Moulding shops with mid-size injection presses (about 80 to 250 tonnes) need parts and runners taken from the open mould without an operator reaching in. The product is a five-axis servo take-out robot with two arms, one for the product and one for the runner. It stands on the fixed platen, works inside the press's interlocked fence, sets products down beside the press and drops runners apart. Products must also be turned from upright to flat. It is a middle-priced machine; 300 a year are planned.

The platen's adapter has six M16 threads in two rows of three (pitch 110 mm, rows 96 mm apart) and two 12 mm dowels 270 mm apart. The platen's front edge is 120 mm ahead of the pattern's centre. Customers' tools bolt on with four M6 on 36 x 28 mm, and use vacuum and one double-acting gripper.

| Need | Target |
|---|---|
| Product payload, tool included | 5 kg, centre of mass up to 100 mm off the tool face |
| Runner payload | 1 kg, sprues of 4 to 10 mm |
| Traverse | at least 1,050 mm |
| Reach ahead of platen edge | runner arm in to 320 mm, product arm out to 780 mm |
| Closest arm spacing | 170 mm or less |
| Vertical stroke | at least 600 mm, tool face to 450 mm below the mounting face |
| Time in the mould, 600 mm deep | at most 3 s |
| Room | 2.2 m along the traverse, 1.9 m along the press, 1.7 m above the mounting face |
| Mass | at most 280 kg |
| Drive life | 18,000 h |
| Supply | 230 V single-phase, 2.5 kVA; air at 0.5 MPa |
| Press interface | EUROMAP 67 |
| Stop function | two channels, category 3, PL d; nothing held may fall |

---

**1. What three seconds in the mould demand**

I split the time into 0.8 s down, 0.3 s in, 0.2 s to grip, 0.3 s to strip and 0.8 s up: 2.4 s. A smooth 600 mm move in 0.8 s peaks at 1.18 m/s and 4.6 m/s². I estimate the product arm with its wrist at 10 kg and the runner arm at 9 kg.

- Product lift: (10 + 5) kg x (9.8 + 4.6) = 216 N.
- Runner lift: (9 + 1) kg x 14.4 = 144 N.
- Stripping, 80 mm in 0.3 s: 4.4 m/s² x 33 kg (slide, arm, load) = 145 N.
- Traverse, 600 mm in 1.2 s: 2.1 m/s² x about 101 kg = 212 N.

**2. Two arms on one cantilever**

A traverse beam crosses the press. A carriage on it holds a kick beam that reaches out over the mould, and both arms' slides run on that beam. Separate kick beams would let the arms pass closer, but add some 20 kg to the carriage. Sharing one pair of rails still lets the arms close to 150 mm.

The price is that each slide limits the other, and the runner arm comes no nearer than 410 mm to the foot's centre, or 290 mm to the platen's edge. For thinner moulds the adapter must set the foot back.

The kick beam is a 60 x 120 mm extrusion in 6063. With both slides fully out, its root carries about 550 N m, which gives under 10 MPa. Its stiffness, not its strength, sets the section.

**3. Keeping the traverse beam from twisting**

About the traverse beam's centre line the slides and kick beam pull (33 x 0.985 + 24 x 0.83 + 20 x 0.55) kg m x 9.8 = 620 N m. The beam feels this as torsion, on average 583 mm past its last bolts when the carriage is far out.

A closed 250 x 100 x 6 mm steel tube has a torsion constant of about 18.7 million mm⁴. It twists 0.00024 rad, which lowers the outer arm by 0.24 mm. The same section slit open would be nearly 400 times softer, so an open channel is out.

Two size 20 rails stand 160 mm apart on the tube. The moment puts about 620 / 0.16 / 2 = 1.9 kN on each of the four blocks, down in front and up behind. Steel bars inside the tube carry the M12 bolts' pull to its walls.

The pedestal is a welded box with a gusset out to 596 mm, which shortens the overhang. The six M16 screws go straight down through beam and top plate, so the robot can be bolted down complete.

**4. Deep reach without a telescope**

Each arm is one 60 x 40 mm extrusion, 1,150 mm long, that slides through two fixed blocks. A telescopic arm would stand lower, but needs a second guide and belt in the moving mass. The plain arm tops out 1.54 m above the mounting face, inside the 1.7 m allowed. Rail, belt and arm move together; the motor stays on the slide.

**5. Five drives of one pattern**

Every linear axis has an open belt clamped at both ends, looped under two idlers and over a driven pulley. The motor travels with its slide, so both kick drives can share one belt. Motors fixed at the beam's tail would need two belts side by side.

| Axis | Motor, ratio | Rated thrust | Needed | Top speed |
|---|---|---|---|---|
| Traverse | 750 W, 10:1 | 571 N | 212 N | 1.25 m/s |
| Kick, each | 400 W, 8:1 | 433 N | 145 N | 0.88 m/s |
| Product lift | 750 W, 3:1 | 306 N | 216 N | 2.33 m/s |
| Runner lift | 400 W, 3:1 | 162 N | 144 N | 2.33 m/s |

A 400 W motor at 3:1 would have to exceed its rated thrust each time it starts the product arm upward, so that arm gets 750 W. Only the lifts have brakes, because only they can fall.

The set tension alone loads the gearbox bearings with up to twice its value: 1,200 N of 1,900 on the traverse, 900 of 1,500 on the kicks, 500 of 1,500 on the runner lift, but 700 of 750 on the product lift. That belt must be set with a tension gauge, and the lifting thrust adds to the load near the top of the stroke, so this bearing's life has to be tested.

**6. Turning the part, holding the sprue**

The wrist needs two positions, so an air cylinder does it and two screws set the ends. A 40 mm bore with a 14 mm rod pulls 551 N on a 24 mm lever at the ends of the swing: 13.2 N m. The load needs 5 kg x 14.4 x 0.153 m = 11.0 N m while the arm accelerates upward.

In the sprue gripper a 20 mm cylinder pushes a crosshead whose pins close two slotted jaws. A 3 mm sprue is squeezed with about 60 N; at a friction of 0.2 the two jaws hold 24 N against 14.4 N. Teeth and a vee in the C45 steel jaws add to that.

**7. Lines that follow five axes**

Fifteen cables and an air hose leave the control box through one traverse chain. Each slide then has a kick chain and a lift chain. Tubes run down inside the arms, away from the mould. Three small boards collect the switches, so each group needs only one cable back.

**8. Stopping without dropping**

A stop first gives the drives 0.3 s to brake under control. Then a two-channel relay removes torque, sets the brakes, opens the contactor and dumps the air. Pilot check valves keep air in the wrist and both grippers; vacuum is held by the ejector's check valve, but only as long as the tool's cups seal. The trapped air must be released by hand before service. So that a leaking cup drops nothing, the ejector and its valve must be fed from ahead of the dump valve and go on drawing through a stop; this takes a second hose in the traverse chain, whose room has to be checked. That hose stays under pressure after a stop, so before service any held part must be taken off and the regulator's shut-off locked.

Buffers are the last resort in a runaway. At full speed the product lift brings 41 J, and its spinning rotor another 6 J. A buffer 20 mm tall, as on the runner lift, is good for 49 J, which would leave next to nothing for a motor that still pushes. The product lift's buffers are 40 mm tall and good for 98 J, so they also take the motor's peak push and the weight (41 + 6 + (3 x 306 N + 147 N) x 0.04 m = 90 J). They stand in free room past the ends of the arm's travel, and cost no stroke.

The traverse brings about 79 J and 6 J, which would overload a pad 20 mm thick, good for 80 J. Its pads are 40 mm thick: good for 160 J, they also take the motor's peak push (79 + 6 + 2 x 571 N x 0.04 m = 131 J). The rails and the beam are one screw pitch, 60 mm, longer for them, so they cost no travel. An overtravel switch comes before them. Twice as thick as they are high, these pads must be tested for buckling, and so must the product lift's buffers, which are only 25 mm across.

The kick buffers, 20 mm across and 15 mm tall, are too small: good for 24 J, while a product slide brings 13 J and its motor's peak push another 2 x 433 N x 0.015 m = 13 J. At 25 mm across they would take 37 J; their room between beam and slide plate has to be checked.

**Making, at 300 a year**

- Pedestal: laser-cut and plasma-cut S235, MAG-welded, seats ground.
- Traverse beam: sawn tube; its rail pads are milled after welding, so heat cannot spoil the seats.
- Kick beam and arms: 6063 extrusions. About 400 m and 690 m a year justify dies, which give the T-slots and cable space without milling.
- Deck, slide plates, drive brackets and most of the wrist: 6061, milled, with shoulders for the guide blocks in the slide plates.
- Idlers, pins, spacers: turned.
- Covers, trays, control box: DC01 sheet, laser-cut and bent; box and covers are welded at their seams.
- Bought: rails, motors, gearboxes, pulleys, belts, chains, cylinders, valves and electrics.

**Assembly and service**

1. Weld the pedestal; fit the control box and its units.
2. Dowel and bolt on the traverse beam; fit rails and blocks.
3. Bolt the kick beam to the deck and set both on the blocks.
4. Build the traverse drive on its bracket, fit it and thread its belt; then screw the rails to the kick beam.
5. Mount the slides with their kick drives, build the lift drives in place, and feed the arms in from above with their top stops on; then add the lift stops.
6. Thread, clamp and tension the lift belts, then the shared kick belt. A screw at one end of every belt sets its clamp up to 5 mm either way, a whole tooth.
7. Add wrist, gripper, valves, chains and cables; test the stop circuit; close the covers.

Two traverse blocks are greased through tubes from the deck's front edge.

**Check against the brief**

- Product payload of 5 kg: met by the thrust and wrist figures above.
- Runner payload of 1 kg: met by the lift's thrust; the grip rests on an assumed friction and is to be tested.
- Sprues of 4 to 10 mm: met; the jaws open about 17 mm at the tips.
- Turning from upright to flat: met, 90 degrees.
- Setting down: met, products beside the press from 600 mm of traverse on, with runners dropped 258 mm away from them.
- Traverse: met, 1,200 mm (at least 1,050).
- Reach: met, runner in to 290 mm (320), product out to 865 mm (780).
- Arm spacing: met, 150 mm (at most 170).
- Vertical stroke: met, 700 and 750 mm (at least 600); tool face 571 mm below the mounting face when flat, its centre 505 mm when upright (450).
- Time in the mould: 2.4 s planned; to be tested.
- Room: met, 2.02 x 1.71 x 1.54 m (2.2 x 1.9 x 1.7); the first counts the traverse chain's bend, which passes the beam's end when the carriage is far out.
- Mass: about 250 kg estimated; to be weighed.
- Drive life: the gearbox bearings are rated for 20,000 h, with room to spare on all but the product lift; that one, the belts, idlers and guides are to be tested.
- Supply: 11 A at 230 V estimated, 2.5 kVA; to be tested. Cylinders are sized for 0.5 MPa.
- Platen, tool and EUROMAP 67 interfaces: met, with six M16 clearance holes at 110 mm pitch in rows 96 mm apart, 12 mm dowel holes 270 mm apart, four M6 on 36 x 28 mm, lines for vacuum and a double-acting gripper, and a 50-contact socket.
- Stop function: not met for parts held by vacuum until the ejector keeps its air; the relay is category 3, PL d; the whole circuit and load holding are to be tested.
- Middle price: not costed; bought parts and work have to be priced for 300 a year before release.

**Open points**

The model that follows doesn't yet have the ejector's own air supply or the larger kick buffers, and this holds up its release. Still to be worked out are the second hose's bore, its room in the traverse chain, the larger kick buffers' room, and how the ejector's valve is fed apart from the other four on the manifold.

design.py (build123d, millimetres) builds the pieces and their assembly, and ends with product, the parts list, where each made piece names the folder of its shop programs. Its other words: bodies: what moves as one, the first standing still; joins: how the copies of a body hold; joints: a tree, each at 0 in the pose drawn; stops: copies that meet at the end of a range; loops: pins that close a linkage; couples: gears, screws, belts and cables; cables: drawn only; order: each copy with the way it comes from, and how far; show: about six seconds of the product at work; stands: false if it is held, hung or bolted down; mounted: what a wall, door or bench holds; edge: stands at a table's edge; yearly: how many are made in a year; spec: the ratings, loads, sizes and flows of such a product; drives: what moves each axis; tools: tool points with their payload. Part 1 of 5:

FILE: design.py
"""Five-axis servo take-out robot for injection moulding presses, with a product arm and a runner arm."""
import math
from collections import defaultdict
from contextlib import contextmanager
from dataclasses import dataclass, replace
from functools import cache

from build123d import *


X, Y, Z = Vector(1, 0, 0), Vector(0, 1, 0), Vector(0, 0, 1)
CUT = Mode.SUBTRACT
PITCH = {3: 0.5, 4: 0.7, 5: 0.8, 6: 1, 8: 1.25, 12: 1.75}
CLEARANCE = {3: 3.4, 4: 4.5, 5: 5.5, 6: 6.6, 8: 9, 12: 13.5}
COUNTERBORE = {3: 6.5, 4: 8, 5: 10, 6: 11, 8: 15}
CAP_HEAD = {3: (5.5, 2.5), 4: (7, 3), 5: (8.5, 4), 6: (10, 5), 8: (13, 6), 12: (18, 10)}  # ISO 4762: head, key
BUTTON_HEAD = {3: (5.7, 1.65, 2), 4: (7.6, 2.2, 2.5), 5: (9.5, 2.75, 3), 6: (10.5, 3.3, 4)}  # ISO 7380: head, height, key


class Frame:
    """The datum of a link or unit. With hand -1 its y runs the other way, for the mirrored slide and arm."""

    def __init__(self, origin=(0, 0, 0), z=Z, x=X, hand=1):
        self.origin, self.x, self.y, self.z = Vector(origin), x, z.cross(x) * hand, z

    def way(self, v):
        v = Vector(v)
        return self.x * v.X + self.y * v.Y + self.z * v.Z

    def point(self, p):
        return self.origin + self.way(p)

    def at(self, p=(0, 0, 0), z=Z, x=None):
        return Frame(self.point(p), self.way(z), self.way((Y if abs(z.X) > 0.9 else X) if x is None else x))

    def __mul__(self, inner):
        return self.at(inner.origin, inner.z, inner.x)

    @property
    def place(self):
        return Location(Plane(self.origin, self.x, self.z))


@dataclass
class Screws:
    """Like screws. The heads bear on seats and look along out; the thread starts grip below."""
    d: int
    length: int
    grip: float
    seats: list
    out: Vector
    sunk: float = 0  # depth of the counterbore
    wall: float = 0  # tapped through a wall so thick; 0 is a blind hole
    button: bool = False

    def seen(self, frame):
        return replace(self, seats=[frame.point(p) for p in self.seats], out=frame.way(self.out))

    @property
    def mouths(self):
        return [Vector(p) - self.out * self.grip for p in self.seats]

    @property
    def depth(self):
        return self.wall or math.ceil(self.length - self.grip + 1.5 * PITCH[self.d])


@dataclass
class Dowels:
    """ISO 2338 pins across a joint face: pressed into the piece behind it, a slip fit in the piece toward out."""
    d: int
    length: int
    seats: list
    out: Vector

    def seen(self, frame):
        return replace(self, seats=[frame.point(p) for p in self.seats], out=frame.way(self.out))


def grid(xs, ys, zs):
    return [(x, y, z) for x in xs for y in ys for z in zs]


def pair(half, centre=0):
    return (centre - half, centre + half)


# ---------------------------------------------------------------- sizes

THIN, SHEET, STOUT = 1.5, 2, 3  # covers; housings; brackets that stand out. Inner bend radii are one thickness.
CLINCH = {3: (4.2, 6.3, 1.5), 4: (5.4, 7.9, 2.2)}  # self-clinching nuts: hole, body, height

# Size 20 profile rails with HGH20CA blocks
RAIL_W, RAIL_H, RAIL_PITCH, RAIL_END, RAIL_SEAT = 20, 17.5, 60, 20, 9
RAIL_SECTION = [(10, 0), (10, 5), (7, 8), (7, 10.5), (10, 13), (10, 15.5), (8, RAIL_H)]
GUIDE_H, BLOCK_W, BLOCK_L, BLOCK_BODY, BLOCK_GAP = 30, 44, 77.5, 50.5, 4.6
BLOCK_SCREWS = grid(pair(18), pair(16), [GUIDE_H])
TRAVERSE_RAIL, LONG_RAIL, SHORT_RAIL = 1660, 1060, 880
SLOT_W, SLOT_LIP, SLOT_ROOM, SLOT_DEEP, STRIP_W, STRIP_T = 6, 4, 12.8, 12, 12, 6  # T-slots and nut strips
SEAT, SEAT_PLAY = 1, 0.5  # rails and blocks lie in milled seats, against one wall
NIPPLE_AT, GREASE_PORT_Z = (32, BLOCK_W / 2 - 1, 24), 24  # a block's grease nipple stands on the side of an end cap
BUFFER, LIFT_BUFFER, TALL_BUFFER, BUFFER_PAD, RAIL_BUFFER = (20, 15), (25, 20), (25, 40), (40, 20, 40), (30, 20, 24)  # the first four take 5 J a cm3 in an overrun

# Pedestal
FOOT_L, FOOT_W, FOOT_T = 350, 220, 19.5
FOOT_HOLES, FOOT_HOLE = grid((-110, 0, 110), pair(48), [FOOT_T]), 17.5  # ISO 4762 M16 into the platen's adapter
FOOT_ACCESS = 25  # screw and driver come straight down through the beam and the top plate
FOOT_DOWELS = Dowels(12, 30, grid(pair(135), [0], [0]), Z)  # they stand in the platen's adapter
COLUMN, SIDE_Y, SIDE_T, TOP_W, TOP_T = 168, 95, 6, 200, 14.5
GUSSET_X, GUSSET_ROOT, GUSSET_TIP, GUSSET_R = 596, 135, 205, 32
BEAM_Z = 316
TOP_Z = BEAM_Z - TOP_T
HAND_HOLE = (124, 200)  # reaches the foot's bolts

# Traverse beam: 250 x 100 hollow section
BEAM_X, BEAM_L, BEAM_W, BEAM_H, BEAM_R = 555, 1780, 250, 100, 12
BEAM_WALL = 6
BEAM = Frame((BEAM_X, 0, BEAM_Z))
RAIL_Y, PAD_W, PAD_T, PAD_SHOULDER = 80, 30, 8, 2
BRIDGE, BRIDGE_ROW, BRIDGE_BOLT = (40, 224, 25), (-705, -500, -250, -5), 40  # bars inside the tube carry the bolts' pull out to its walls
BEAM_BOLTS = Screws(12, 45, BEAM_WALL + BRIDGE[2], grid(BRIDGE_ROW, pair(BRIDGE_BOLT), [BEAM_WALL + BRIDGE[2]]), Z, wall=TOP_T)
BEAM_DOWELS = Dowels(10, 20, [(-610, 40, 0)], Z)
DIAMOND_PIN, DIAMOND_SHANK = Dowels(10, 16, [(BRIDGE_ROW[-1], 0, 0)], Z), 8  # it stands on its shoulder, under the last bridge
BOLT_ACCESS = 22
CAP_LAP, CAP_TOP, CAP_NOSE, CAP_R, CAP_GAP = 16, 36, 80, 8, 1.5  # the gap takes the section's tolerance and the paint
CAP_X, CAP_H, CAP_W = BEAM_L / 2 - CAP_LAP, BEAM_H / 2 + THIN, BEAM_W / 2 + CAP_GAP
CAP_SCREWS = Screws(5, 8, THIN, grid([8], pair(90), [CAP_H]), Z, wall=BEAM_WALL, button=True)
BEAM_ENDS = [Frame((s * CAP_X, 0, BEAM_H / 2), x=X * s) for s in (1, -1)]
STOP_L, STOP_W, STOP_H, STOP_POST, STOP_FOOT, STOP_BUFFER = 38, 44, 58, 20, 20, 48
BACKING_X, BACKING_W, BACKING_T = (-40, 40), 60, 10  # a tapped plate inside the tube
STOP_SCREWS = [Screws(8, 65, STOP_H - 9 + BEAM_WALL, grid([STOP_POST / 2], pair(12.5), [STOP_H - 9]), Z, sunk=9, wall=BACKING_T),
               Screws(6, 35, STOP_FOOT + BEAM_WALL, grid([30], pair(10), [STOP_FOOT]), Z, wall=BACKING_T)]
STOPS = [Frame((s * (TRAVERSE_RAIL / 2 + 5), -75, BEAM_H), x=X * s) for s in (1, -1)]
DOG_W, DOG_H = 14, 15
DOG_SCREWS = Screws(5, 16, 9.5, grid(pair(70), [0], [9.5]), Z, sunk=5.5, wall=BEAM_WALL)
DOGS, DOG_LENGTHS = [Frame((-335, -110, BEAM_H)), Frame((560, -40, BEAM_H))], (190, 480)  # the arms may go down over the mould (Z -150 to 0) and from Z 600 on
LIMIT_DOGS, LIMIT_DOG_L = [Frame((x, 110, BEAM_H)) for x in (-440, 810)], 40  # 5 mm past each end of the traverse
LIMIT_DOG_SCREWS = replace(DOG_SCREWS, seats=grid(pair(10), [0], [DOG_SCREWS.grip]))

# Chain tray behind the beam
TRAY_X, TRAY_Y, TRAY_Z, TRAY_L, TRAY_W, TRAY_H = 1025, 175, 264, 780, 82, 14
HANGER_W, HANGER_T, HANGER_REACH, HANGER_H = 30, 5, 95, 130
HANGERS = [Frame((x, BEAM_W / 2, TRAY_Z - HANGER_T)) for x in (695, 1335)]
HANGER_SCREWS = Screws(6, 12, HANGER_T, grid([0], [HANGER_T], (85, 115)), Y, wall=BEAM_WALL)
TRAY_SCREWS = Screws(4, 6, SHEET, grid([0], pair(12, TRAY_Y - BEAM_W / 2), [HANGER_T + SHEET]), Z, wall=HANGER_T, button=True)

# Control box
BOX = Frame((0, SIDE_Y, 98))
BOX_L, BOX_D, BOX_H, BOX_LIP, SHELF_T = 515, 292, 212, 18, 5
SHELF_Z = SHEET + SHELF_T
BOX_SCREWS = Screws(6, 8, SHEET, [(40, SHEET, 60), (135, SHEET, 60), *grid((40, 260, 480), [SHEET], [175])], Y, wall=SIDE_T)
LID_SCREWS = Screws(4, 6, THIN, grid((11, BOX_L - 11), (90, 260), [BOX_H + THIN]), Z, wall=SHEET, button=True)
DUCT_L, DUCT_Y0, DUCT_Y1, DUCT_Z, DUCT_NOTCH = 64, 43, 215, 80, (50, 112, 183)
FAN_Y, FAN_Z, FAN = 225, 130, 80
FAN_SCREWS = Screws(4, 10, SHEET, grid([0], pair(35.75, FAN_Y), pair(35.75, FAN_Z)), -X, button=True)  # 80 mm fan, holes 71.5
GLAND_AT, PENDANT_AT, PRESS_AT, REGULATOR_AT, DUMP_AT, DUMP_LEAD_AT = (0, 245, 50), (0, 195, 50), (0, 130, 72), (0, 55, 150), (0, 125, 150), (0, 125, 136)
STOP_BUTTON_AT, MAIN_SWITCH_AT = (70, BOX_D, 160), (140, BOX_D, 160)
PANEL_HOLE = 22.5  # IEC 60947 22 mm controls
SOCKET_SIZE, SOCKET_BODY, SOCKET_HOLE = (102, 56, 26), 82, (76, 48)  # EUROMAP 67: two 25-pole inserts in a size 32 A bulkhead housing
SOCKET_SCREWS = Screws(4, 8, 4, grid(pair(46), pair(21), [4]), Z, wall=SHEET, button=True)
SOCKET = Frame(PRESS_AT, -X, Z)
AIR_UNIT, AIR_UNITS = (40, 40, 44), {"Filter regulator": Frame(REGULATOR_AT, -X, Y), "Dump valve": Frame(DUMP_AT, -X, Y)}
DRIVE_UNIT, CONTROLLER, SUPPLY, RELAY, CONTACTOR, RESISTOR = (150, 45, 130), (110, 150, 48), (100, 40, 110), (90, 45, 105), (70, 45, 80), (165, 60, 30)
BREAKER, AIR_HOLE, LEAD_HOLE = (60, 36, 75), 12, 8
EARTH_AT, EARTH_RING = Frame((62, 162, SHELF_Z), x=-X), 0.8  # a stud's flange, a lug and a toothed washer are each so thick; their seats are masked
BOND_SCREW = Screws(5, 10, 2 * EARTH_RING, [(0, 0, 2 * EARTH_RING)], Z)
BOX_BOND, DECK_BOND, LID_BOND = Frame((112, 160, SHELF_Z), x=-X), Frame((168, 105, 0), x=Y), Frame((470, 33, BOX_H), -Z, -X)
WALL_BOND_SCREW = Screws(5, 12, SHEET + 2 * EARTH_RING, [(BOX_L, 33, 84)], X, button=True)  # takes the lid's earth lead
WALL_BOND = Frame(Vector(WALL_BOND_SCREW.seats[0]) - X * SHEET, -X, Z)
DRIVE_ROW = [(255 + 54 * k, 190, SHELF_Z) for k in range(5)]
DRIVE_BOND, SUPPLY_BOND = (-27, -92, 0), Frame((222, 147, SHELF_Z), x=-X)  # an earth stud before each drive, and one before the power supply
DRIVE_BONDS = [Frame(Vector(p) + DRIVE_BOND) for p in DRIVE_ROW]
SHELF_STUDS = [EARTH_AT, BOX_BOND, SUPPLY_BOND, *DRIVE_BONDS]
SHELF_UNITS = [*(("Servo drive", DRIVE_UNIT, Frame(p, x=Y)) for p in DRIVE_ROW),
               ("Controller", CONTROLLER, Frame((135, 85, SHELF_Z), x=Y)),
               ("Power supply", SUPPLY, Frame((195, 215, SHELF_Z), x=Y)),
               ("Safety relay", RELAY, Frame((141, 215, SHELF_Z), x=Y)),
               ("Contactor", CONTACTOR, Frame((85, 215, SHELF_Z), x=Y)),
               ("Circuit breaker", BREAKER, Frame((252, 45, SHELF_Z))),
               ("Braking resistor", RESISTOR, Frame((394, 45, SHELF_Z)))]

# Carriage. Its datum: the kick rails' face, the beam's centre line, the top of the deck.
DECK_T = 20
CARRIAGE = Frame((55, 0, BEAM_Z + BEAM_H + PAD_T + GUIDE_H + DECK_T))
LEFT, RIGHT, FRONT, BACK = -120, 226, -125, 250
DECK_LEFT = -128  # past the blocks, to meet the buffer
DECK_BLOCKS = [Frame((x, y, -DECK_T - GUIDE_H)) for x in (-88, 144) for y in pair(RAIL_Y)]
DECK_SCREWS = Screws(5, 20, 14.5, [b.point(p) + Z * 14.5 for b in DECK_BLOCKS for p in BLOCK_SCREWS], Z, sunk=5.5)
PORT_X, PORT_Z, PORT_D = 98, 66, 44
DECK_WINDOW = [(-30, 72, 4.5), (18, 72, 4.5), (18, 62), (42, 62, 4.5)]  # y and half width: the idlers and their bracket hang through it
HOOD_TOP, HOOD_EAVE, HOOD_SLOPE, HOOD_HEM, HOOD_LAP, HOOD_STEP = 281, 203, 76, 116, 20, (8, 119)
CLEAT, CLEAT_L = 16, 220
CLEATS = [Frame((2, FRONT + SHEET, 0)), Frame((LEFT + SHEET, CLEAT_L / 2, 0), x=-Y)]
CLEAT_SCREWS = Screws(5, 25, CLEAT, grid(pair(46, CLEAT_L / 2), [CLEAT / 2], [CLEAT]), Z)
HOUSING_SCREWS = Screws(4, 8, SHEET, grid((7, 106, 149, 210), [-SHEET], [CLEAT / 2]), -Y, wall=CLEAT, button=True)
HOOD_SCREWS = [Screws(4, 6, THIN, seats, out, wall=SHEET, button=True) for seats, out in (
    ([(-44, FRONT - THIN, HOOD_EAVE + 8), (186, FRONT - THIN, HOOD_HEM + 8)], -Y),
    (grid([RIGHT + THIN], (-77, 212), [HOOD_HEM + 8]), X))]
LAMP_AT = (RIGHT, -18, 34)
GAUGE_SIZE, GAUGES = (30, 30, 22), [Frame((RIGHT, y, 82), X, Z) for y in (-88, -2)]
WING_Y, WING_REACH, WING_BACK, WING_Z = 130, 86, 60, (6, 100, 80)
WING = Frame((RIGHT, WING_Y, 0))
WING_SCREWS = Screws(5, 12, STOUT + SHEET, grid([STOUT], [-40], (30, 80)), X, button=True)
ANGLE_Z, ANGLE_X, ANGLE_W = 46, (12, 80), 84
ANGLE_SCREWS = Screws(5, 12, STOUT + SHEET, grid((28, 66), [-STOUT], [30]), -Y)
SENSOR = (36, 18, 18)
SENSOR_SCREWS = Screws(3, 25, SENSOR[2], grid([0], pair(5.25), [SENSOR[2]]), Z)
DECK_SENSORS = [Frame((RIGHT, y, -DECK_T / 2), X, -Z) for y in (-110, -40)]
DECK_LIMIT = Frame((RIGHT, LIMIT_DOGS[0].origin.Y, -DECK_T / 2), X, -Z)
GREASE_OUTLET = (9, 0, 6)
GREASE_ELBOWS = [b.at((s * BLOCK_L / 2, 0, GREASE_PORT_Z), X * s, (-Y).rotate(Axis.X, 15)) for b, s in zip(DECK_BLOCKS[::2], (1, -1))]
GREASE_POINTS = [Frame((x, FRONT, -8), -Y, (-X).rotate(Axis.Y, -dip)) for x, dip in ((98, 10), (131, 40))]
GROMMETS = [Frame((RIGHT, y, 22), X, Z) for y in (-100, -50)]
MANIFOLD, EJECTOR = (100, 60, 52), (60, 20, 60)
VALVE_ROW, VALVE_PORTS = [MANIFOLD[0] / 5 * (k - 2) for k in range(5)], pair(-6, -16)  # flip, sprue gripper, vacuum, the tool's gripper, spare
CHECK_BLOCK, CHECKED_VALVES = (18, 26, 18), (0, 1, 3)  # pilot check valves on these ports hold the wrist and the grippers when the air is dumped
DECK_UNITS = [("Valve manifold", MANIFOLD, Frame((150, -72, 0))), ("Vacuum ejector", EJECTOR, Frame((25, 80, 0), x=Y))]
BOARD_L, BOARD_W, BOARD_T, BOARD_HOLES, BOARD_LIFT = 56, 36, 1.6, grid(pair(23.5), [0], [0]), 8
BOARD_INPUTS, BOARD_TRUNK = [*((x, 11) for x in (-17.25, -5.75, 5.75, 17.25)), (17.25, -13), (-17.25, -13)], (0, -13)  # JST XH sockets
BOARD_SPACERS = Screws(3, 6, 0, BOARD_HOLES, Z)
BOARD_SCREWS = Screws(3, 6, BOARD_T, [(x, y, BOARD_LIFT + BOARD_T) for x, y, _ in BOARD_HOLES], Z)
DECK_BOARD = Frame((198, 85, 0), x=Y)

# Kick beam: 60 x 120 extrusion. Its datum: the rails' face, at mid height.
KICK_W, KICK_H, KICK_TIP, KICK_TAIL = 60, 120, -1218, 110
KICK_WALL, KICK_CHORD = 6, 12
KICK = CARRIAGE.at((0, 0, KICK_H / 2))
KICK_RAIL_Z = 45
UPPER_RAIL, LOWER_RAIL = Frame((-SEAT, -665, KICK_RAIL_Z), X, Y), Frame((-SEAT, -682, -KICK_RAIL_Z), X, Y)
KICK_SEATS = [pair((RAIL_W + SEAT_PLAY) / 2, z) for z in (KICK_RAIL_Z + SEAT_PLAY / 2, -KICK_RAIL_Z)]  # the upper rail stands on its shoulder; the lower one is set from it
KICK_BOLTS = Screws(8, 30, DECK_T, grid((-41, -24), (-105, -5, 95), [-DECK_T]), -Z, wall=KICK_CHORD)
KICK_DOWELS = Dowels(6, 16, grid([-36], pair(50), [0]), Z)
KICK_PORT_Y, KICK_PORT_D, KICK_EXIT = -1116, 50, (-705, 180, 50)
KICK_SEAM, KICK_CAP_TOP, KICK_CAP_NOSE, KICK_CAP_CHIN = -1200, 48, 92, 28
KICK_CAP = Frame((-KICK_W / 2, KICK_SEAM, 0), x=-Y)
KICK_CAP_SCREWS = [Screws(4, 8, THIN, grid([9], [KICK_W / 2 + THIN], pair(32)), Y, button=True),  # the cap seats on these two faces; its play is above and behind
                   Screws(4, 8, THIN, [(9, -10, -KICK_H / 2 - THIN)], -Z, wall=KICK_CHORD, button=True)]
KICK_DOGS = [Frame((0, y, 0), X, Y) for y in (-945, -447)]
KICK_DOG = (34, 40, 2)
KICK_DOG_SCREWS = Screws(4, 8, KICK_DOG[2], grid([0], pair(14.5), [KICK_DOG[2]]), Z, wall=KICK_WALL, button=True)
KICK_STOP, KICK_STOP_BUFFER = (56, 30, 22), (0, 0, 14.5)  # between the rails: one on the beam at each end of the slides' travel, and one on each slide
KICK_STOPS = [Frame((0, -1031, 0), X, -Y), Frame((0, -364, 0), X, Y)]  # met 3 mm past the ranges
KICK_STOP_SCREWS = Screws(8, 20, 13, grid((24, 44), [0], [13]), Z, sunk=9, wall=KICK_WALL)  # tightened to 8 N m in the beam's wall
LANE_X, KICK_TRAY_Y, KICK_TRAY_L, KICK_TRAY_H = -102, -695, 990, 34
STRAP_L, STRAP_W, STRAP_T = 132, 30, 4
STRAPS = [Frame((-8, y, -KICK_H / 2), x=-X) for y in (-1100, -650, -260)]
STRAP_SCREWS = Screws(6, 12, STRAP_T, grid((16, 38), [0], [-STRAP_T]), -Z, wall=KICK_CHORD)
KICK_TRAY_SCREWS = Screws(4, 6, SHEET, grid(pair(12, -LANE_X - 8), [0], [SHEET]), Z, wall=STRAP_T, button=True)


@dataclass(frozen=True)
class Belt:
    """An open S5M polyurethane belt with high-flex steel cords, which bear idlers of 50 mm on the back. length: from end to end, without the loops."""
    width: int
    length: int
    pitch = 5
    tooth = (2, 3, 2)  # height, width at the root, width at the tip
    back = 1.7
    cords = 0.57  # above the teeth's roots


@dataclass(frozen=True)
class Servo:
    """A servo motor's frame size, with its planetary gearbox."""
    size: int
    torque: float
    motor_l: int
    motor_pilot: int
    motor_circle: int
    motor_shaft: int
    stub: int
    gear_l: int
    adapter: int
    pilot: int
    circle: int
    screw: int
    shaft: int
    shaft_l: int
    key: int
    hub: int
    body: int
    radial: int  # N that the output bearings bear for 20,000 hours

    @property
    def square(self):  # the output flange
        return self.circle > self.body


W400 = Servo(60, 1.27, 95, 50, 70, 14, 30, 81, 27, 50, 70, 5, 16, 32, 5, 28, 60, 1500)
W750 = Servo(80, 2.39, 112, 70, 90, 19, 35, 100, 35, 60, 70, 6, 20, 37, 6, 36, 80, 750)
W750_HEAVY = replace(W750, pilot=68, circle=80, shaft=22, hub=40, body=90, radial=1900)
BRAKE_L, MOTOR_FLANGE, COLLET_L, COLLET_ACCESS, KEY_L = 35, 8, 18, 10, 22
IDLER_D, KICK_IDLER_D = 60, 50
IDLER_W, IDLER_GAP, IDLER_PILOT, IDLER_COLLAR, IDLER_FOOT = 32, 3, 5, 16, 24
BEARING_BORE, BEARING_D, BEARING_W, BEARING_RING = 12, 28, 8, 17.1  # 6001
IDLER_SEAT = BEARING_D - 0.02  # N7, as the outer rings turn; each stands on a shoulder
PULLEY_CAP_D, PULLEY_CAP_T = 28, 4


@dataclass(frozen=True)
class Drive:
    """An omega drive. Its datum: the gearbox's face, z along the shaft, x from the belt toward the pulley."""
    name: str
    servo: Servo
    ratio: int
    belt: Belt
    teeth: int
    rise: int  # the idlers lie so far toward the belt
    spread: int  # and so far to each side
    nose: int  # length of the gearbox's pilot
    recess: int  # the gearbox sits so deep in its bracket
    brake: bool = False
    low: bool = False  # button heads on the idlers, which run close over the beam
    idler: int = IDLER_D
    shift: int = 0  # both idlers stand so far along the belt

    @property
    def face(self):
        return self.nose + 9

    @property
    def track(self):
        return self.face + IDLER_GAP + IDLER_W / 2

    @property
    def pulley_end(self):
        return self.track + self.belt.width / 2 + 2.5

    @property
    def lead(self):
        return self.teeth * self.belt.pitch

    @property
    def radius(self):  # over the teeth: the pitch radius less the cords' offset
        return self.lead / math.tau - self.belt.cords

    @property
    def motor_l(self):
        return self.servo.motor_l + BRAKE_L * self.brake

    @property
    def idlers(self):
        return grid([-self.rise], pair(self.spread, self.shift), [self.face])

    @property
    def crossing(self):  # pulley and idler together, out to the cords
        return self.radius + self.belt.back + self.idler / 2 + 0.04

    def wrap(self, aside):
        """The angle that the belt turns through on the idler which stands so far aside."""
        return math.degrees(math.atan2(abs(aside), -self.rise) - math.acos(self.crossing / math.hypot(self.rise, aside)))

    @property
    def loop(self):  # the belt that the omega takes beyond the straight run
        return sum(self.crossing * math.radians(self.wrap(y)) + math.sqrt(x * x + y * y - self.crossing ** 2) - abs(y) for x, y, _ in self.idlers)

    @property
    def idler_screws(self):
        top, under = 2 * IDLER_GAP + IDLER_W, self.face + self.recess - IDLER_PILOT
        return Screws(6, 55, top + IDLER_PILOT, [(x, y, z + top) for x, y, z in self.idlers], Z, wall=under * (under < 25), button=self.low)

    @property
    def gear_screws(self):
        half = self.servo.circle / math.sqrt(8)
        return Screws(self.servo.screw, self.face, self.face - 7, grid(pair(half), pair(half), [self.face - 7]), Z, sunk=7)

    @property
    def motor_screws(self):
        half = self.servo.motor_circle / math.sqrt(8)
        return Screws(self.servo.screw, 20, MOTOR_FLANGE, grid(pair(half), pair(half), [-self.servo.gear_l - MOTOR_FLANGE]), -Z)

    @property
    def collet_screw(self):
        return Screws(4, 12, 5.5, [(-self.servo.motor_shaft / 2 - 4.5, 5, 14 - self.servo.gear_l)], Y, sunk=20, wall=16)

    @property
    def cap_screw(self):
        seat = self.pulley_end + PULLEY_CAP_T
        return Screws(5, 25, seat - self.nose - self.servo.shaft_l, [(0, 0, seat)], Z)


# Belt tension: traverse 600 N, kick 450 N, product lift 350 N, runner lift 250 N.
TRAVERSE_BELT, KICK_BELT = Belt(30, 1615), Belt(20, 1000)
TRAVERSE = Drive("Traverse", W750_HEAVY, 10, TRAVERSE_BELT, 50, 68, 38, 3, 8)
KICK_DRIVE = Drive("Kick", W400, 8, KICK_BELT, 28, 25, 44, 16, 0, low=True, idler=KICK_IDLER_D)
TRAVERSE_AT = Frame((PORT_X, TRAVERSE.track, PORT_Z), -Y, Z)
BRACKET_WING, BRACKET_FOOT, BRACKET_HALF, BRACKET_TONGUE = 90, 25, 54, 84
BRACKET_SCREWS = Screws(8, 40, BRACKET_FOOT, grid([BRACKET_FOOT - PORT_Z], pair(70), [2]), X, wall=DECK_T)
BRACKET_DOWELS = Dowels(4, 16, grid([-PORT_Z], pair(83), [2]), X)

# Belt clamps. Their datum: the belt's end, on the face that carries the clamp; x points away from the belt.
GRIP_L, TAIL, TAKE_UP, DRAW_Z, DRAW_GAP, BELT_PLAY = 40, 22, 5, 5, 7, 0.3  # the take-up, each way, is a whole tooth
TENSION_BLOCK = (12, 36, 10)
TENSION_SCREW = Screws(5, 30, DRAW_GAP + TENSION_BLOCK[0], [(TAIL + DRAW_GAP + TENSION_BLOCK[0], 0, DRAW_Z)], X)
TENSION_THREAD = replace(TENSION_SCREW, length=TENSION_SCREW.length + TAKE_UP)  # deep enough for the whole take-up
TENSION_BLOCK_SCREWS = Screws(4, 16, TENSION_BLOCK[2], grid([TAIL + DRAW_GAP + 6], pair(11), [TENSION_BLOCK[2]]), Z, wall=6)
TRAVERSE_BELT_Z, LIFT_BELT_Z, CLAMP_CAP_T = 26, 10, 4  # the belt's back above the beam, above the arm
TRAVERSE_CLAMP_W, LIFT_CLAMP_W = 56, 48
TRAVERSE_CLAMP_SCREWS = Screws(5, 35, TRAVERSE_BELT_Z + CLAMP_CAP_T, grid((-28, 4), pair(21), [TRAVERSE_BELT_Z + CLAMP_CAP_T]), Z, wall=BEAM_WALL)
LIFT_CLAMP_SCREWS = Screws(4, 20, LIFT_BELT_Z + CLAMP_CAP_T, grid(range(-30, 13, 13), pair(18), [LIFT_BELT_Z + CLAMP_CAP_T]), Z)
TRAVERSE_BELT_X = 12
TRAVERSE_CLAMPS = [Frame((TRAVERSE_BELT_X + s * TRAVERSE_BELT.length / 2, 0, BEAM_H), x=X * s) for s in (1, -1)]
KICK_BELT_AT = (-56, -691, 84)
ANCHOR_W, ANCHOR_H, ANCHOR_GRIP, TOOTH_PLATE_T = 32, 37, 60, 7  # low enough for the lift motors to pass over
ANCHORS = [Frame((KICK_BELT_AT[0] + ANCHOR_W / 2, KICK_BELT_AT[1] + s * (KICK_BELT.length - ANCHOR_GRIP) / 2, KICK_H / 2), x=Y) for s in (-1, 1)]
ANCHOR_L, ANCHOR_WEB = 64, 17
ANCHOR_SCREWS = Screws(6, 25, 14, grid(pair(20), [-8], [14]), Z, wall=KICK_CHORD)
ANCHOR_DOWELS = Dowels(6, 16, grid(pair(9), [-8], [0]), Z)  # pin the outer anchor; the draw screw holds the inner one
TOOTH_PLATE_DOWELS = Dowels(4, 16, grid(pair(24), [ANCHOR_W / 2], [5.5]), Y)
TOOTH_PLATE_SCREWS = Screws(4, 16, TOOTH_PLATE_T + KICK_BELT.back - 2.5, grid((-11, 0, 11), [ANCHOR_W / 2 + KICK_BELT.back + TOOTH_PLATE_T - 2.5], [7.5]), Y, sunk=2.5, button=True)
KICK_TENSIONER = ANCHORS[1].at((ANCHOR_L / 2 - TAIL, 0, 0))

# Slides and arms. Their datum: a guide's height behind the plate, the arm's centre, the kick beam's centre; y points to the lift drive.
PLATE_T = 12
SLIDE_X = -2 * SEAT
BIN_LANE = LANE_X - SLIDE_X
PLATE_X = GUIDE_H + PLATE_T
PLATE_IN, PLATE_NOTCH, PLATE_NECK = -54, -42, -31
COVER_TOP, COVER_KNEE, COVER_WAIST, COVER_FOOT, COVER_NARROW = 192, 8, -26, -138, 90
ARM_W, ARM_D, ARM_FOOT, ARM_TOP, ARM_R = 60, 40, -174, 976, 2
ARM_X = PLATE_X + GUIDE_H - 2 * SEAT
ARM_FACE, ARM_MID = ARM_X + ARM_W, ARM_X + ARM_W / 2
ARM_WALL, ARM_SKIN, ARM_SPINE = 6, 4, 16
ARM_SLOTS, ARM_SLOT = [213 + 110 * k for k in range(4)], (62, 10, 118)
ARM_WINDOWS, ARM_WINDOW = (-109, 585), (24, 58)
ARM_RAIL = Frame((ARM_X + SEAT, 0, ARM_FOOT + 0.5 + LONG_RAIL / 2), -X, Z)
KICK_BLOCKS = [Frame((SEAT, y, z), X, Y) for y in (-22, 57) for z in pair(KICK_RAIL_Z)]
ARM_BLOCKS = [Frame((ARM_X + SEAT, 0, z), -X, Z) for z in pair(105)]
ARM_SEAT, ARM_BLOCK_SEAT = ((-w / 2, w / 2 + SEAT_PLAY) for w in (RAIL_W, BLOCK_W))  # the inner shoulders line up the arm's rail and its two blocks
KICK_BLOCK_SEAT = (-KICK_RAIL_Z - BLOCK_W / 2 - 5, KICK_RAIL_Z + BLOCK_W / 2)  # one seat for the four kick blocks; its shoulder lies on the upper two
STRIKER = Frame((GUIDE_H + SEAT, -KICK_STOP[0] / 2, 0), -X, Y)
PLATE_SCREWS = Screws(5, 10, 4.5, [b.point(p) + X * 4.5 for b in KICK_BLOCKS for p in BLOCK_SCREWS], X, sunk=6.5)
ARM_BLOCK_SCREWS = Screws(5, 10, 4.5, [b.point(p) - X * 4.5 for b in ARM_BLOCKS for p in BLOCK_SCREWS], -X, sunk=6.5)
KICK_BRACKET = (-42, 34, 60)  # back, front, half width
KICK_BRACKET_SCREWS = Screws(6, 20, 5.5, grid([KICK_BRACKET[1] + 5.5], pair(50), [12.5]), X, sunk=6.5)
KICK_BRACKET_DOWELS = Dowels(4, 16, grid([KICK_BRACKET[1]], pair(40), [12.5]), -X)
LIFT_RECESS, LIFT_SHIFT = 26, 17  # the idlers stand low, to clear the cover's top
LIFT_AT = Frame((PLATE_X + LIFT_RECESS, 112, 140), X, Y)
LIFT_BLOCK_FOOT = -67
LIFT_BLOCK = [(44, 47, 3), (-99, 47, 3), (-99, 20, 3), (-88, 10, 12), (-88, LIFT_BLOCK_FOOT, 3), (-10, LIFT_BLOCK_FOOT, 8), (10, -47, 12), (44, -47, 3)]
LIFT_BLOCK_STEP = (-71, -47, 12, 1)  # wall, lower end, corner radius, floor
LIFT_BLOCK_SCREWS = Screws(6, 40, LIFT_RECESS + 5, [*grid([36], pair(39), [5]), (-62, -2, 5), (-22, -56, 5)], Z, sunk=7, wall=PLATE_T)
LIFT_BLOCK_DOWELS = Dowels(4, 16, grid([-35], pair(40), [-LIFT_RECESS]), Z)
LIFT_BUFFER_AT = (55.5, 27, 187)
LIFT_STOP_BUFFER = (67, 37, LIFT_AT.origin.Z + LIFT_BLOCK_FOOT)  # hangs under the lift block
LIFT_STOP, LIFT_STOP_Z = ((54, 82), (ARM_D / 2, 48), pair(28)), -8  # on the arm; it meets that buffer 3 mm above the runner's range
LIFT_STOP_REBATE = (69, BLOCK_W / 2 + 2)  # passes the lower guide block
LIFT_STOP_SCREWS = Screws(5, 30, 22, grid([75.5], [ARM_D / 2 + 22], range(-18, 19, 12)), Y, sunk=6)
COVER_MOUTH = LIFT_STOP[1][1] + 3  # the cover's floor lets the lift stop out
LIFT_BELT_X, LIFT_BELT_L = 99, 1040
LIFT_BELT = Belt(25, LIFT_BELT_L)
LIFT_BELT_MID = ARM_TOP - TAIL - LIFT_BELT_L / 2
LIFT_CLAMPS = [Frame((LIFT_BELT_X, ARM_D / 2, LIFT_BELT_MID + s * LIFT_BELT_L / 2), Y, Z * s) for s in (1, -1)]
ARM_STOP, ARM_STOP_AT = (24, 80, 38), Frame((ARM_X, 0, 930), x=-X)
ARM_STOP_SCREWS = Screws(6, 25, 16, grid([16], pair(14.5), pair(6.5, 20)), X, sunk=8)
STAY_Y, STAY_W, STAY_Z = 58, 16, (-40, -7, 102)  # reaches over the lower idler to the cover: foot, web, tip
STAY_SCREWS = Screws(4, 10, STOUT, grid([PLATE_X + STOUT], [STAY_Y], (-33, -19)), X, wall=PLATE_T - SEAT, button=True)
PANEL_SCREWS = Screws(4, 6, THIN, grid([ARM_FACE + THIN], [STAY_Y], (8, 94)), X, wall=STOUT, button=True)
PILLAR_L, PILLAR_AT = 50, (148, 138)  # a third screw in the runner's cover
PILLAR = Screws(4, 8, 0, [(ARM_FACE - PILLAR_L, *PILLAR_AT)], X)
PILLAR_SCREW = Screws(4, 8, THIN, [(ARM_FACE + THIN, *PILLAR_AT)], X, button=True)
SLIDE_SENSORS = [Frame((GUIDE_H + 6, PLATE_NECK, 0), -Y, -X), Frame((GUIDE_H + 6, PLATE_NOTCH, -80), -Y, X)]
GAP_SENSOR = Frame((GUIDE_H + 6, PLATE_NOTCH, 86), -Y, -X)  # on the product slide; it sees the runner's vane with the arms 146 apart
VANE_X, VANE_TIP = 3, -95
SLIDE_BUFFER_AT = (GUIDE_H + 6, PLATE_IN, 139)
FLAG_LIP, FLAG_EDGE = 69, 89
GUARD_Z, GUARD_L, GUARD_REACH = -8, 160, -35  # keeps the leads off the rail, and passes clear of the switch
FLAG_Z, FLAG_FOOT, FLAG_L, FLAG_SPAN = -104, 28, 64, (-60, -40)  # before the switch from 8 below the raised arm up to the buffer
GUARD_SCREWS, FLAG_SCREWS = (Screws(4, 8, SHEET, grid([80], [-ARM_D / 2 - SHEET], pair(half, z)), -Y) for half, z in ((64, GUARD_Z), (7, FLAG_Z)))
BIN_X, BIN_D, BIN_Z = (-147, 14), 74, (108, 203, 275)  # chain box: its leg's foot, its floor, its top
BIN_SCREWS = Screws(5, 12, SHEET, grid((-34, -8), [KICK_BRACKET[2] + SHEET], [12.5]), Y, button=True)
BIN_LID_X, BIN_LID_L = -84, 114
BRACKET_X, BRACKET_Z = 184, (536, 578, 634, 674)  # arm's chain bracket: foot, corner, step, top
STANDOFF_HALF = ARM_D / 2
STANDOFF_SCREWS = Screws(4, 8, STOUT, grid([ARM_FACE + STOUT], [0], (546, 624)), X, wall=ARM_SKIN)
CHAIN_BRACKET_SCREWS = Screws(5, 12, 2 * STOUT, grid([BRACKET_X + STOUT], [8], (555, 615)), X)
SPIGOT_H, SPIGOT_PLAY = 22, 0.2


@dataclass(frozen=True)
class Slide:
    name: str
    hand: int
    y: int  # the arm's centre
    kick_y: int  # the kick motor's centre
    reach: int  # the cover's outer wall
    chain_y: int  # the lift chain's centre
    lift: Drive

    @property
    def frame(self):
        return Frame(KICK.point((SLIDE_X, self.y, 0)), hand=self.hand)

    @property
    def kick_at(self):
        return Frame((GUIDE_H - KICK_BRACKET[1], self.kick_y, KICK_BELT_AT[2] + KICK_DRIVE.track), -Z, X)

    @property
    def sensors(self):
        return SLIDE_SENSORS + [GAP_SENSOR] * (self.hand < 0)

    @property
    def bin_y(self):
        return self.kick_y + KICK_BRACKET[2]

    @property
    def cover_screws(self):
        x = GUIDE_H + PLATE_T / 2
        return [Screws(4, 8, THIN, [(x, self.reach, 68), (x, COVER_NARROW, -82)], Y, button=True),
                Screws(4, 8, THIN, [(x, 66, COVER_FOOT)], -Z)]

    @property
    def bin_screws(self):
        return replace(BIN_SCREWS, seats=[(x, -y, z) for x, y, z in BIN_SCREWS.seats], out=-Y).seen(self.kick_at)

    @property
    def lid_screws(self):
        return Screws(4, 6, SHEET, grid(pair(32, BIN_LID_X), [self.bin_y + BIN_D], [BIN_Z[2] - 13]), Y, wall=SHEET, button=True)

    @property
    def board_at(self):
        return Frame((-43, self.bin_y + 40, BIN_Z[1] + SHEET), x=Y)

    @property
    def spigot_screws(self):
        return Screws(6, 16, ARM_WALL + SPIGOT_PLAY, grid(pair(10, ARM_MID + 6), [-self.hand * ARM_D / 2], [ARM_FOOT + 11]), Y * -self.hand)


PRODUCT = Slide("Product", -1, -980, 4, 160, 103, Drive("Product", W750, 3, LIFT_BELT, 28, 52, 36, 3, LIFT_RECESS, True, shift=LIFT_SHIFT))
RUNNER = Slide("Runner", 1, -642, 14, 168, 116, replace(PRODUCT.lift, name="Runner", servo=W400, shift=-LIFT_SHIFT))

# Wrist. Its datum: the middle of the arm's foot; x points to the mould's moving half.
WRIST = PRODUCT.frame.at((ARM_MID, 0, ARM_FOOT), x=Y)
ADAPTER_H, ADAPTER_X, SPINE_T, SPINE_L, CHEEK_GAP, CHEEK_T = 30, (-29, 21), 14, 105, 40, 5
TRUNNION, PIVOT, CRANK = (11, -42), (-13, -178), 24
CRANK_PIN = (PIVOT[0] + CRANK, PIVOT[1] - CRANK)
TOOL_DROP, TOOL_T, TOOL_X, TOOL_W, TOOL_TOP, EYE_W, PIN_D = 53, 10, (-12, 38), 50, 10, 16, 8  # flipped, the tool face stands clear of the cylinder and its switches
SPINE_HEEL, STOP_SCREW = (-216, -105), (6, 30)  # the spine goes on down behind the pivot, and carries a stop screw for each position
FLIP_STOPS = {0: (PIVOT[0] + TOOL_X[0], 14, PIVOT[1] - 30), 90: (PIVOT[0] - TOOL_TOP, 14, PIVOT[1] + 27)}
BUSH_D, BUSH_L = 10, 10  # ISO 3547 wrapped bush
TOOL_HOLES = Screws(6, 9, 0, grid(pair(18, sum(TOOL_X) / 2), pair(14), [-TOOL_DROP]), -Z)  # tool face: four M6 on 36 x 28
SPINE_SCREWS = Screws(5, 35, 24, grid([ADAPTER_X[0] + SPINE_T / 2], pair(11), [-6]), Z, sunk=6)
CHEEK_SCREWS = [Screws(5, 12, CHEEK_T, grid([ADAPTER_X[0] + SPINE_T / 2], [s * (CHEEK_GAP / 2 + CHEEK_T)], (-53, -125)), Y * s, button=True) for s in (1, -1)]
FLIP_BODY, FLIP_BORE, FLIP_ROD, FLIP_SPAN = 44, 40, 14, (-14, -96)  # the barrel below the trunnion
FLIP_STROKE, FLIP_PISTON, FLIP_CAP = 50, 12, 11  # the stop screws leave 1 mm of the stroke at each end
BARREL_GROOVE = 2.5  # along the extruded barrels of both cylinders
FLIP_PORTS = [Frame((16.5, -FLIP_BODY / 2, z), -Y, -X) for z in (-20, -90)]
FLIP_REEDS = [Frame((FLIP_BODY / 2, -5, z), X, Z) for z in (-30, -78)]
UNION_Z, UNION_ROW, UNION_X, UNION_T = -90, [44 + 19 * k for k in range(4)], -8, 4
UNION_SCREWS = Screws(4, 8, UNION_T, grid([ADAPTER_X[0] + 9], [CHEEK_GAP / 2 + CHEEK_T + UNION_T], pair(4, UNION_Z + 22.5)), Y, wall=CHEEK_T, button=True)
REED, REED_SET = (28, 10, 4), 2  # its lug is slotted, to set it so far each way
REED_SCREW = Screws(3, 5, 1.5, [(8, 9, 1.5)], Z, wall=4.2)

# Sprue gripper. Its datum: the middle of the arm's foot.
GRIPPER = RUNNER.frame.at((ARM_MID, 0, ARM_FOOT))
GRIPPER_PLATE, GRIPPER_BASE, GRIP_BODY = (66, 40, 18), (60, 40, 28), (34, 26, 105)
GRIP_TOP = -GRIPPER_PLATE[2] - GRIPPER_BASE[2]
GRIP_END = GRIP_TOP - GRIP_BODY[2]
GRIP_BORE, GRIP_ROD, GRIP_STROKE = 20, 8, 10
JAW_X, JAW_Z, JAW_T, JAW_L, JAW_PIN = 8, -190, 10, 44, 4
SLOT_OFFSET, PIN_SHUT = 6, 14  # the jaw's slot passes its pivot so far off; the drive pin's height when shut
SLOT_SHUT, SLOT_OPEN = (math.degrees(math.asin(SLOT_OFFSET / h)) for h in (PIN_SHUT, PIN_SHUT + GRIP_STROKE))
CROSSHEAD, CROSSHEAD_HUB, CROSSHEAD_PIN_Z = (26, 18, 19), 9, JAW_Z + PIN_SHUT + GRIP_STROKE
GRIP_CHEEK_T, OIL_HOLE = 4, 5.5
BASE_SCREWS = Screws(5, 30, 21, grid(pair(23.5), [0], [GRIP_TOP + 7]), -Z, sunk=7)
GRIP_BODY_SCREWS = Screws(5, 30, 21, grid(pair(10), [0], [GRIP_TOP + 21]), Z, sunk=7)
GRIP_CHEEK_SCREWS = Screws(3, 8, GRIP_CHEEK_T, grid(pair(10), [GRIP_BODY[1] / 2 + GRIP_CHEEK_T], [GRIP_END + 8]), Y, button=True)
GRIP_PORTS = [Frame((-GRIP_BODY[0] / 2, 0, z), -X, -Y) for z in (-78, -112)]
GRIP_REED = Frame((GRIP_BODY[0] / 2, 0, -99.5), X, Z)  # made on a sprue of 3 to 12 mm, and neither open nor shut on nothing
GULLETS, GULLET_D, GULLET_DEEP, JAW_VEE = [3 - JAW_L + 5.5 * k for k in range(4)], 5.2, 0.5, 1.2  # teeth across the jaw's face, and a vee along it
BASE_SIDE_SCREWS = Screws(4, 6, 0, grid([GRIPPER_BASE[0] / 2], [11], pair(8, GRIP_TOP + GRIPPER_BASE[2] / 2)), X, button=True)  # they close the threads for a second gripper

# Cable chains
LINK, LINK_PLATE, LINK_PIN, LINK_EYE, CHAIN_LIFT = 28, 2.4, 6, 6.2, 4
LINK_SWING = (-6, 26)
CHAIN_FOOT = (16, 34, 6)  # an end bracket's foot: from and to, behind its pin, and its thickness
TIE_PITCH, TIE_SLOT, TIE_DEEP, TIE_LAND = 9, 3, 10, 16  # the comb for cable ties in that foot, between its screws
WIDE, NARROW = (70, 35), (54, 30)


@dataclass(frozen=True)
class Chain:
    """A chain leaves its datum along x, bends up round radius, and arches back to a pin at (end, height)."""
    name: str
    size: tuple
    links: int
    radius: int
    end: float
    height: float
    sense: int  # the far pin's way along x when the axis moves forward
    end_swing: tuple = LINK_SWING  # the far bracket has no stops: the sheet round it limits the last link

    @property
    def stand(self):
        return self.size[1] / 2 + CHAIN_LIFT

    @property
    def root_screws(self):
        return self.screws(SHEET if self.size == WIDE else STOUT)

    def screws(self, t=SHEET):
        return Screws(5, 8, t, grid([-26], pair(self.size[0] / 2 - 9), [-self.stand - t]), -Z, wall=6)

    @property
    def far_screws(self):
        return self.screws().seen(Frame((self.end, 0, self.height)))


WIDE_STAND, NARROW_STAND = WIDE[1] / 2 + CHAIN_LIFT, NARROW[1] / 2 + CHAIN_LIFT
Z_ROOT = Frame((790, TRAY_Y, TRAY_Z + SHEET + WIDE_STAND))
Z_FAR = CARRIAGE.point((RIGHT + ANGLE_X[1] - 4, TRAY_Y, ANGLE_Z + WIDE_STAND)) - Z_ROOT.origin
Z_CHAIN = Chain("Z", WIDE, 41, 82, Z_FAR.X, Z_FAR.Z, 1)
KICK_ROOT_Y, KICK_PIN_Y, KICK_ROOT_Z = {PRODUCT: -878, RUNNER: -536}, 118, SHEET + WIDE_STAND - KICK_H / 2
KICK_ROOTS = {s: Frame((LANE_X, y, KICK_ROOT_Z), x=Y * s.hand) for s, y in KICK_ROOT_Y.items()}
KICK_CHAINS = {s: Chain(axis, WIDE, links, 124, (s.y - KICK_ROOT_Y[s]) * s.hand + KICK_PIN_Y, BIN_Z[1] + SHEET + WIDE_STAND - KICK_ROOT_Z, s.hand, (-3, 32))
               for s, axis, links in ((PRODUCT, "X1", 23), (RUNNER, "X2", 24))}
LIFT_ROOT_X, LIFT_ROOT_Z = BRACKET_X - NARROW_STAND, BRACKET_Z[3] + 2
LIFT_ROOTS = {s: Frame((LIFT_ROOT_X, s.chain_y, LIFT_ROOT_Z), -X, Z) for s in (PRODUCT, RUNNER)}
LIFT_CHAINS = {s: Chain(axis, NARROW, links, 72, BIN_Z[2] - 6 - LIFT_ROOT_Z, LIFT_ROOT_X - (BIN_X[1] - SHEET - NARROW_STAND), -1, (-14, 22))
               for s, axis, links in ((PRODUCT, "Y1", 34), (RUNNER, "Y2", 35))}

RANGES = {"Z": (-150, 1050), "X1": (-5, 415), "X2": (-188, 232), "Y1": (-700, 0), "Y2": (-720, 30)}


# ---------------------------------------------------------------- features

def plane(axis, at):
    """The sketch plane across an axis: (y, z) across X, (x, z) across Y, (x, y) across Z."""
    return Plane.YZ.offset(at) if axis == X else Plane.XZ.offset(-at) if axis == Y else Plane.XY.offset(at)


def outline(corners, on):
    """A sketch through corners (u, v), or (u, v, radius) where they are rounded."""
    with BuildSketch(on) as sketch:
        Polygon(*[c[:2] for c in corners], align=None)
        for u, v, *radius in corners:
            if radius and radius[0]:
                fillet(sketch.vertices().sort_by_distance((u, v, 0))[0], radius[0])
    return sketch.sketch


def prism(corners, axis, start, end, mode=Mode.ADD):
    extrude(outline(corners, plane(axis, start)), end - start, dir=axis, mode=mode)


def rect(u, v, radius=0):
    return [(u[0], v[0], radius), (u[1], v[0], radius), (u[1], v[1], radius), (u[0], v[1], radius)]


def both_sides(half):
    """Completes an outline that is symmetric about v = 0."""
    return [*half, *((u, -v, *r) for u, v, *r in reversed(half))]


def folded(line, t, radius=None):
    """The section of a bent sheet: line is one of its faces, and the metal lies to the left."""
    radius = radius or t
    ways = [(Vector(b) - Vector(a)).normalized() for a, b in zip(line, line[1:])]
    near, far = [], []
    for p, a, b in zip(line, [ways[0], *ways], [*ways, ways[-1]]):
        q, turn = Vector(p) + Z.cross(a + b) * (t / (1 + a.dot(b))), a.cross(b).Z
        bent = abs(turn) > 1e-6
        near.append((*p, bent * (radius + t * (turn > 0))))
        far.append((q.X, q.Y, bent * (radius + t * (turn < 0))))
    return near + far[::-1]


def slab(x, y, z, mode=Mode.ADD):
    with Locations((x[0], y[0], z[0])):
        Box(x[1] - x[0], y[1] - y[0], z[1] - z[0], align=Align.MIN, mode=mode)


def rounds(points, way, d, length, mode=Mode.ADD):
    with Locations(*[Frame().at(p, way).place for p in points]):
        Cylinder(d / 2, length, align=(Align.CENTER, Align.CENTER, Align.MIN), mode=mode)


def holes(points, way, d, depth):
    rounds(points, way, d, depth, CUT)


def disc(d, z0, z1, mode=Mode.ADD):
    rounds([(0, 0, z0)], Z, d, z1 - z0, mode)


def lead_in(points, way, d, size=0.5):
    with Locations(*[Frame().at(p, way).place for p in points]):
        Cone(d / 2 + size, d / 2, size, align=(Align.CENTER, Align.CENTER, Align.MIN), mode=CUT)


def slots(points, way, along, length, width, depth):
    with BuildSketch(*[Plane(p, along, way) for p in points]) as sketch:
        SlotOverall(length, width)
    extrude(sketch.sketch, depth, dir=way, mode=CUT)


def hexagon(across, z0, z1, mode=Mode.ADD):
    with BuildSketch(Plane.XY.offset(z0)) as sketch:
        RegularPolygon(across / 2, 6, major_radius=False)
    extrude(sketch.sketch, z1 - z0, mode=mode)


def turned(profile):
    """A body of revolution about z through (radius, z)."""
    revolve(outline(profile, Plane.XZ), Axis.Z)

def clear(screws, through=None):
    """Clearance holes, with their counterbores."""
    holes(screws.seats, -screws.out, CLEARANCE[screws.d], through or screws.grip)
    if screws.sunk:
        holes(screws.seats, screws.out, COUNTERBORE[screws.d], screws.sunk)


def tap(screws, pilot=3):
    """Tapped holes; under a blind thread the drill runs on by pilot pitches."""
    holes(screws.mouths, -screws.out, screws.d, screws.depth)
    if pilot and not screws.wall:
        holes(screws.mouths, -screws.out, round(screws.d - PITCH[screws.d], 1), screws.depth + pilot * PITCH[screws.d])


def clinch_holes(screws):
    holes(screws.mouths, -screws.out, CLINCH[screws.d][0], SHEET)


def press_holes(dowels, depth):
    holes(dowels.seats, -dowels.out, dowels.d - 0.02, depth)


def slip_holes(dowels, depth=None):
    holes(dowels.seats, dowels.out, dowels.d + 0.02, depth or dowels.length / 2 + 2)


def stud(point, out, d=6, length=8):
    """The threaded stud of a buffer or an air fitting."""
    return Screws(d, length, 0, [point], out)


def rail_screws(length, screw=20, grip=RAIL_SEAT + SLOT_LIP, wall=STRIP_T):
    count = (length - 2 * RAIL_END) // RAIL_PITCH + 1
    return Screws(5, screw, grip, [(RAIL_END - length / 2 + RAIL_PITCH * k, 0, RAIL_SEAT) for k in range(count)], Z, wall=wall)


def foot_screws(size, wall=0):
    """The two screws in the lugs of a bought unit."""
    return Screws(4, 6 if wall else 12, 2 if wall else 4, grid(pair(size[0] / 2 + 6), [0], [2 if wall else 4]), Z, wall=wall, button=bool(wall))


def shifted(x=0, y=0, z=0):
    return Frame((x, y, z))


PAD_SCREWS = rail_screws(TRAVERSE_RAIL, 16, RAIL_SEAT, PAD_T)
SOCKET_PANEL_SCREWS = [SOCKET_SCREWS.seen(SOCKET), *(foot_screws(AIR_UNIT, SHEET).seen(at) for at in AIR_UNITS.values())]
RAIL_BUFFER_X = -(SHORT_RAIL + RAIL_BUFFER[0]) / 2  # keeps the blocks on the rail while a slide is off
RAIL_BUFFER_SCREWS = replace(rail_screws(SHORT_RAIL), seats=[(RAIL_BUFFER_X, 0, RAIL_SEAT)])
GUSSET = [(COLUMN, FOOT_T), (COLUMN, GUSSET_ROOT), (GUSSET_X, GUSSET_TIP), (GUSSET_X, TOP_Z)]
BEAM_CAP = [(0, -CAP_H - CAP_GAP), (CAP_NOSE, -CAP_H - CAP_GAP), (CAP_TOP, CAP_H), (0, CAP_H)]
KICK_CAP_LOW, KICK_CAP_HIGH = -KICK_H / 2 - THIN, KICK_H / 2 + CAP_GAP + THIN
KICK_CAP_LINE = [(0, KICK_CAP_LOW), (KICK_CAP_NOSE, KICK_CAP_LOW), (KICK_CAP_NOSE, KICK_CAP_LOW + KICK_CAP_CHIN), (KICK_CAP_TOP, KICK_CAP_HIGH), (0, KICK_CAP_HIGH)]
HOOD_LEFT, HOOD_RIGHT, HOOD_BACK = LEFT - THIN - 0.6, RIGHT + THIN, BACK + 0.6
HOOD = [(HOOD_RIGHT, HOOD_HEM), (HOOD_RIGHT, HOOD_EAVE), (HOOD_RIGHT - HOOD_SLOPE, HOOD_TOP),
        (HOOD_LEFT + HOOD_SLOPE, HOOD_TOP), (HOOD_LEFT, HOOD_EAVE), (HOOD_LEFT, HOOD_HEM)]


def edge_of(line, radius):
    """The outline of the flat panel that closes a bent wrap."""
    return [line[0], *((*p, radius) for p in line[1:-1]), line[-1]]


# ---------------------------------------------------------------- pedestal and traverse beam

def make_foot_plate():
    with BuildPart() as part:
        prism(rect(pair(FOOT_L / 2), pair(FOOT_W / 2), 5), Z, 0, FOOT_T)
        holes(FOOT_HOLES, -Z, FOOT_HOLE, FOOT_T)
        slip_holes(FOOT_DOWELS, FOOT_T)
    return part.part


def make_pedestal_side(rear=False):
    with BuildPart() as part:
        prism([GUSSET[0], (*GUSSET[1], GUSSET_R), (*GUSSET[2], GUSSET_R + SIDE_T), GUSSET[3], (-COLUMN, TOP_Z), (-COLUMN, FOOT_T)], Y, -SIDE_T, 0)
        if rear:
            tap(BOX_SCREWS.seen(shifted(z=BOX.origin.Z)))
    return part.part


def make_pedestal_rear_side():
    return make_pedestal_side(rear=True)


def make_gusset_web():
    with BuildPart() as part:
        prism(folded(GUSSET, SIDE_T, GUSSET_R), Y, *pair(SIDE_Y - SIDE_T))
    return part.part


def make_column_web():
    with BuildPart() as part:
        prism(rect(pair(SIDE_Y - SIDE_T), (FOOT_T, TOP_Z)), X, 0, SIDE_T)
        prism(rect(pair(HAND_HOLE[0] / 2), pair(HAND_HOLE[1] / 2, TOP_Z / 2), 25), X, 0, SIDE_T, CUT)
    return part.part


def make_top_plate():
    with BuildPart() as part:
        prism(rect((-FOOT_L / 2, GUSSET_X), (-TOP_W / 2, SIDE_Y), 3), Z, -TOP_T, 0)  # flush behind, for the control box
        slots([(15, 0, 0), (330, 0, 0)], -Z, X, 240, 44, TOP_T)  # lightening
        holes([(x, y, 0) for x, y, _ in FOOT_HOLES], -Z, FOOT_ACCESS + 2, TOP_T)
        tap(BEAM_BOLTS.seen(shifted(BEAM_X)))
        press_holes(BEAM_DOWELS.seen(shifted(BEAM_X)), TOP_T)
        press_holes(replace(DIAMOND_PIN, d=DIAMOND_SHANK).seen(shifted(BEAM_X)), TOP_T)
    return part.part


def make_traverse_beam():
    with BuildPart() as part:
        prism(rect(pair(BEAM_W / 2), (0, BEAM_H), BEAM_R), X, *pair(BEAM_L / 2))
        prism(rect(pair(BEAM_W / 2 - BEAM_WALL), (BEAM_WALL, BEAM_H - BEAM_WALL), BEAM_R - BEAM_WALL), X, *pair(BEAM_L / 2), CUT)
        clear(BEAM_BOLTS)
        slip_holes(BEAM_DOWELS, BEAM_WALL)
        slip_holes(DIAMOND_PIN, BEAM_WALL)
        holes([(x, y, BEAM_H) for x, y, _ in BEAM_BOLTS.seats + BEAM_DOWELS.seats], -Z, BOLT_ACCESS, BEAM_WALL)
        holes([(x - BEAM_X, y, 0) for x, y, _ in FOOT_HOLES], Z, FOOT_ACCESS, BEAM_H)
        for stop in STOPS:
            for screws in STOP_SCREWS:
                clear(replace(screws, sunk=0).seen(stop))
        for screws, frames in ((CAP_SCREWS, BEAM_ENDS), (DOG_SCREWS, DOGS), (LIMIT_DOG_SCREWS, LIMIT_DOGS),
                               (TRAVERSE_CLAMP_SCREWS, TRAVERSE_CLAMPS), (TENSION_BLOCK_SCREWS, TRAVERSE_CLAMPS[1:]),
                               (HANGER_SCREWS, [h.at(-BEAM.origin) for h in HANGERS])):
            for frame in frames:
                tap(screws.seen(frame))
    return part.part


def make_beam_bridge():
    width, length, height = BRIDGE
    with BuildPart() as part:
        slab(pair(width / 2), pair(length / 2), (0, height))
        holes(grid([0], pair(BRIDGE_BOLT), [0]), Z, CLEARANCE[12], height)
    return part.part


def make_rail_pad():
    with BuildPart() as part:
        slab(pair(TRAVERSE_RAIL / 2), pair(PAD_W / 2), (-PAD_T, 0))
        slab(pair(TRAVERSE_RAIL / 2), (RAIL_W / 2, PAD_W / 2), (0, PAD_SHOULDER))  # the rail's datum shoulder
        tap(PAD_SCREWS)
    return part.part


def make_beam_cap():
    with BuildPart() as part:
        prism(folded(BEAM_CAP, THIN, CAP_R - THIN), Y, *pair(CAP_W))
        clear(CAP_SCREWS)
    return part.part


def make_beam_cap_side():
    with BuildPart() as part:
        prism(edge_of(BEAM_CAP, CAP_R), Y, 0, THIN)
    return part.part


def make_end_stop():
    with BuildPart() as part:
        prism([(0, 0), (STOP_L, 0), (STOP_L, STOP_FOOT), (STOP_POST, STOP_FOOT), (STOP_POST, STOP_H), (0, STOP_H)], Y, *pair(STOP_W / 2))
        for screws in STOP_SCREWS:
            clear(screws)
        tap(stud((0, 0, STOP_BUFFER), -X))
    return part.part
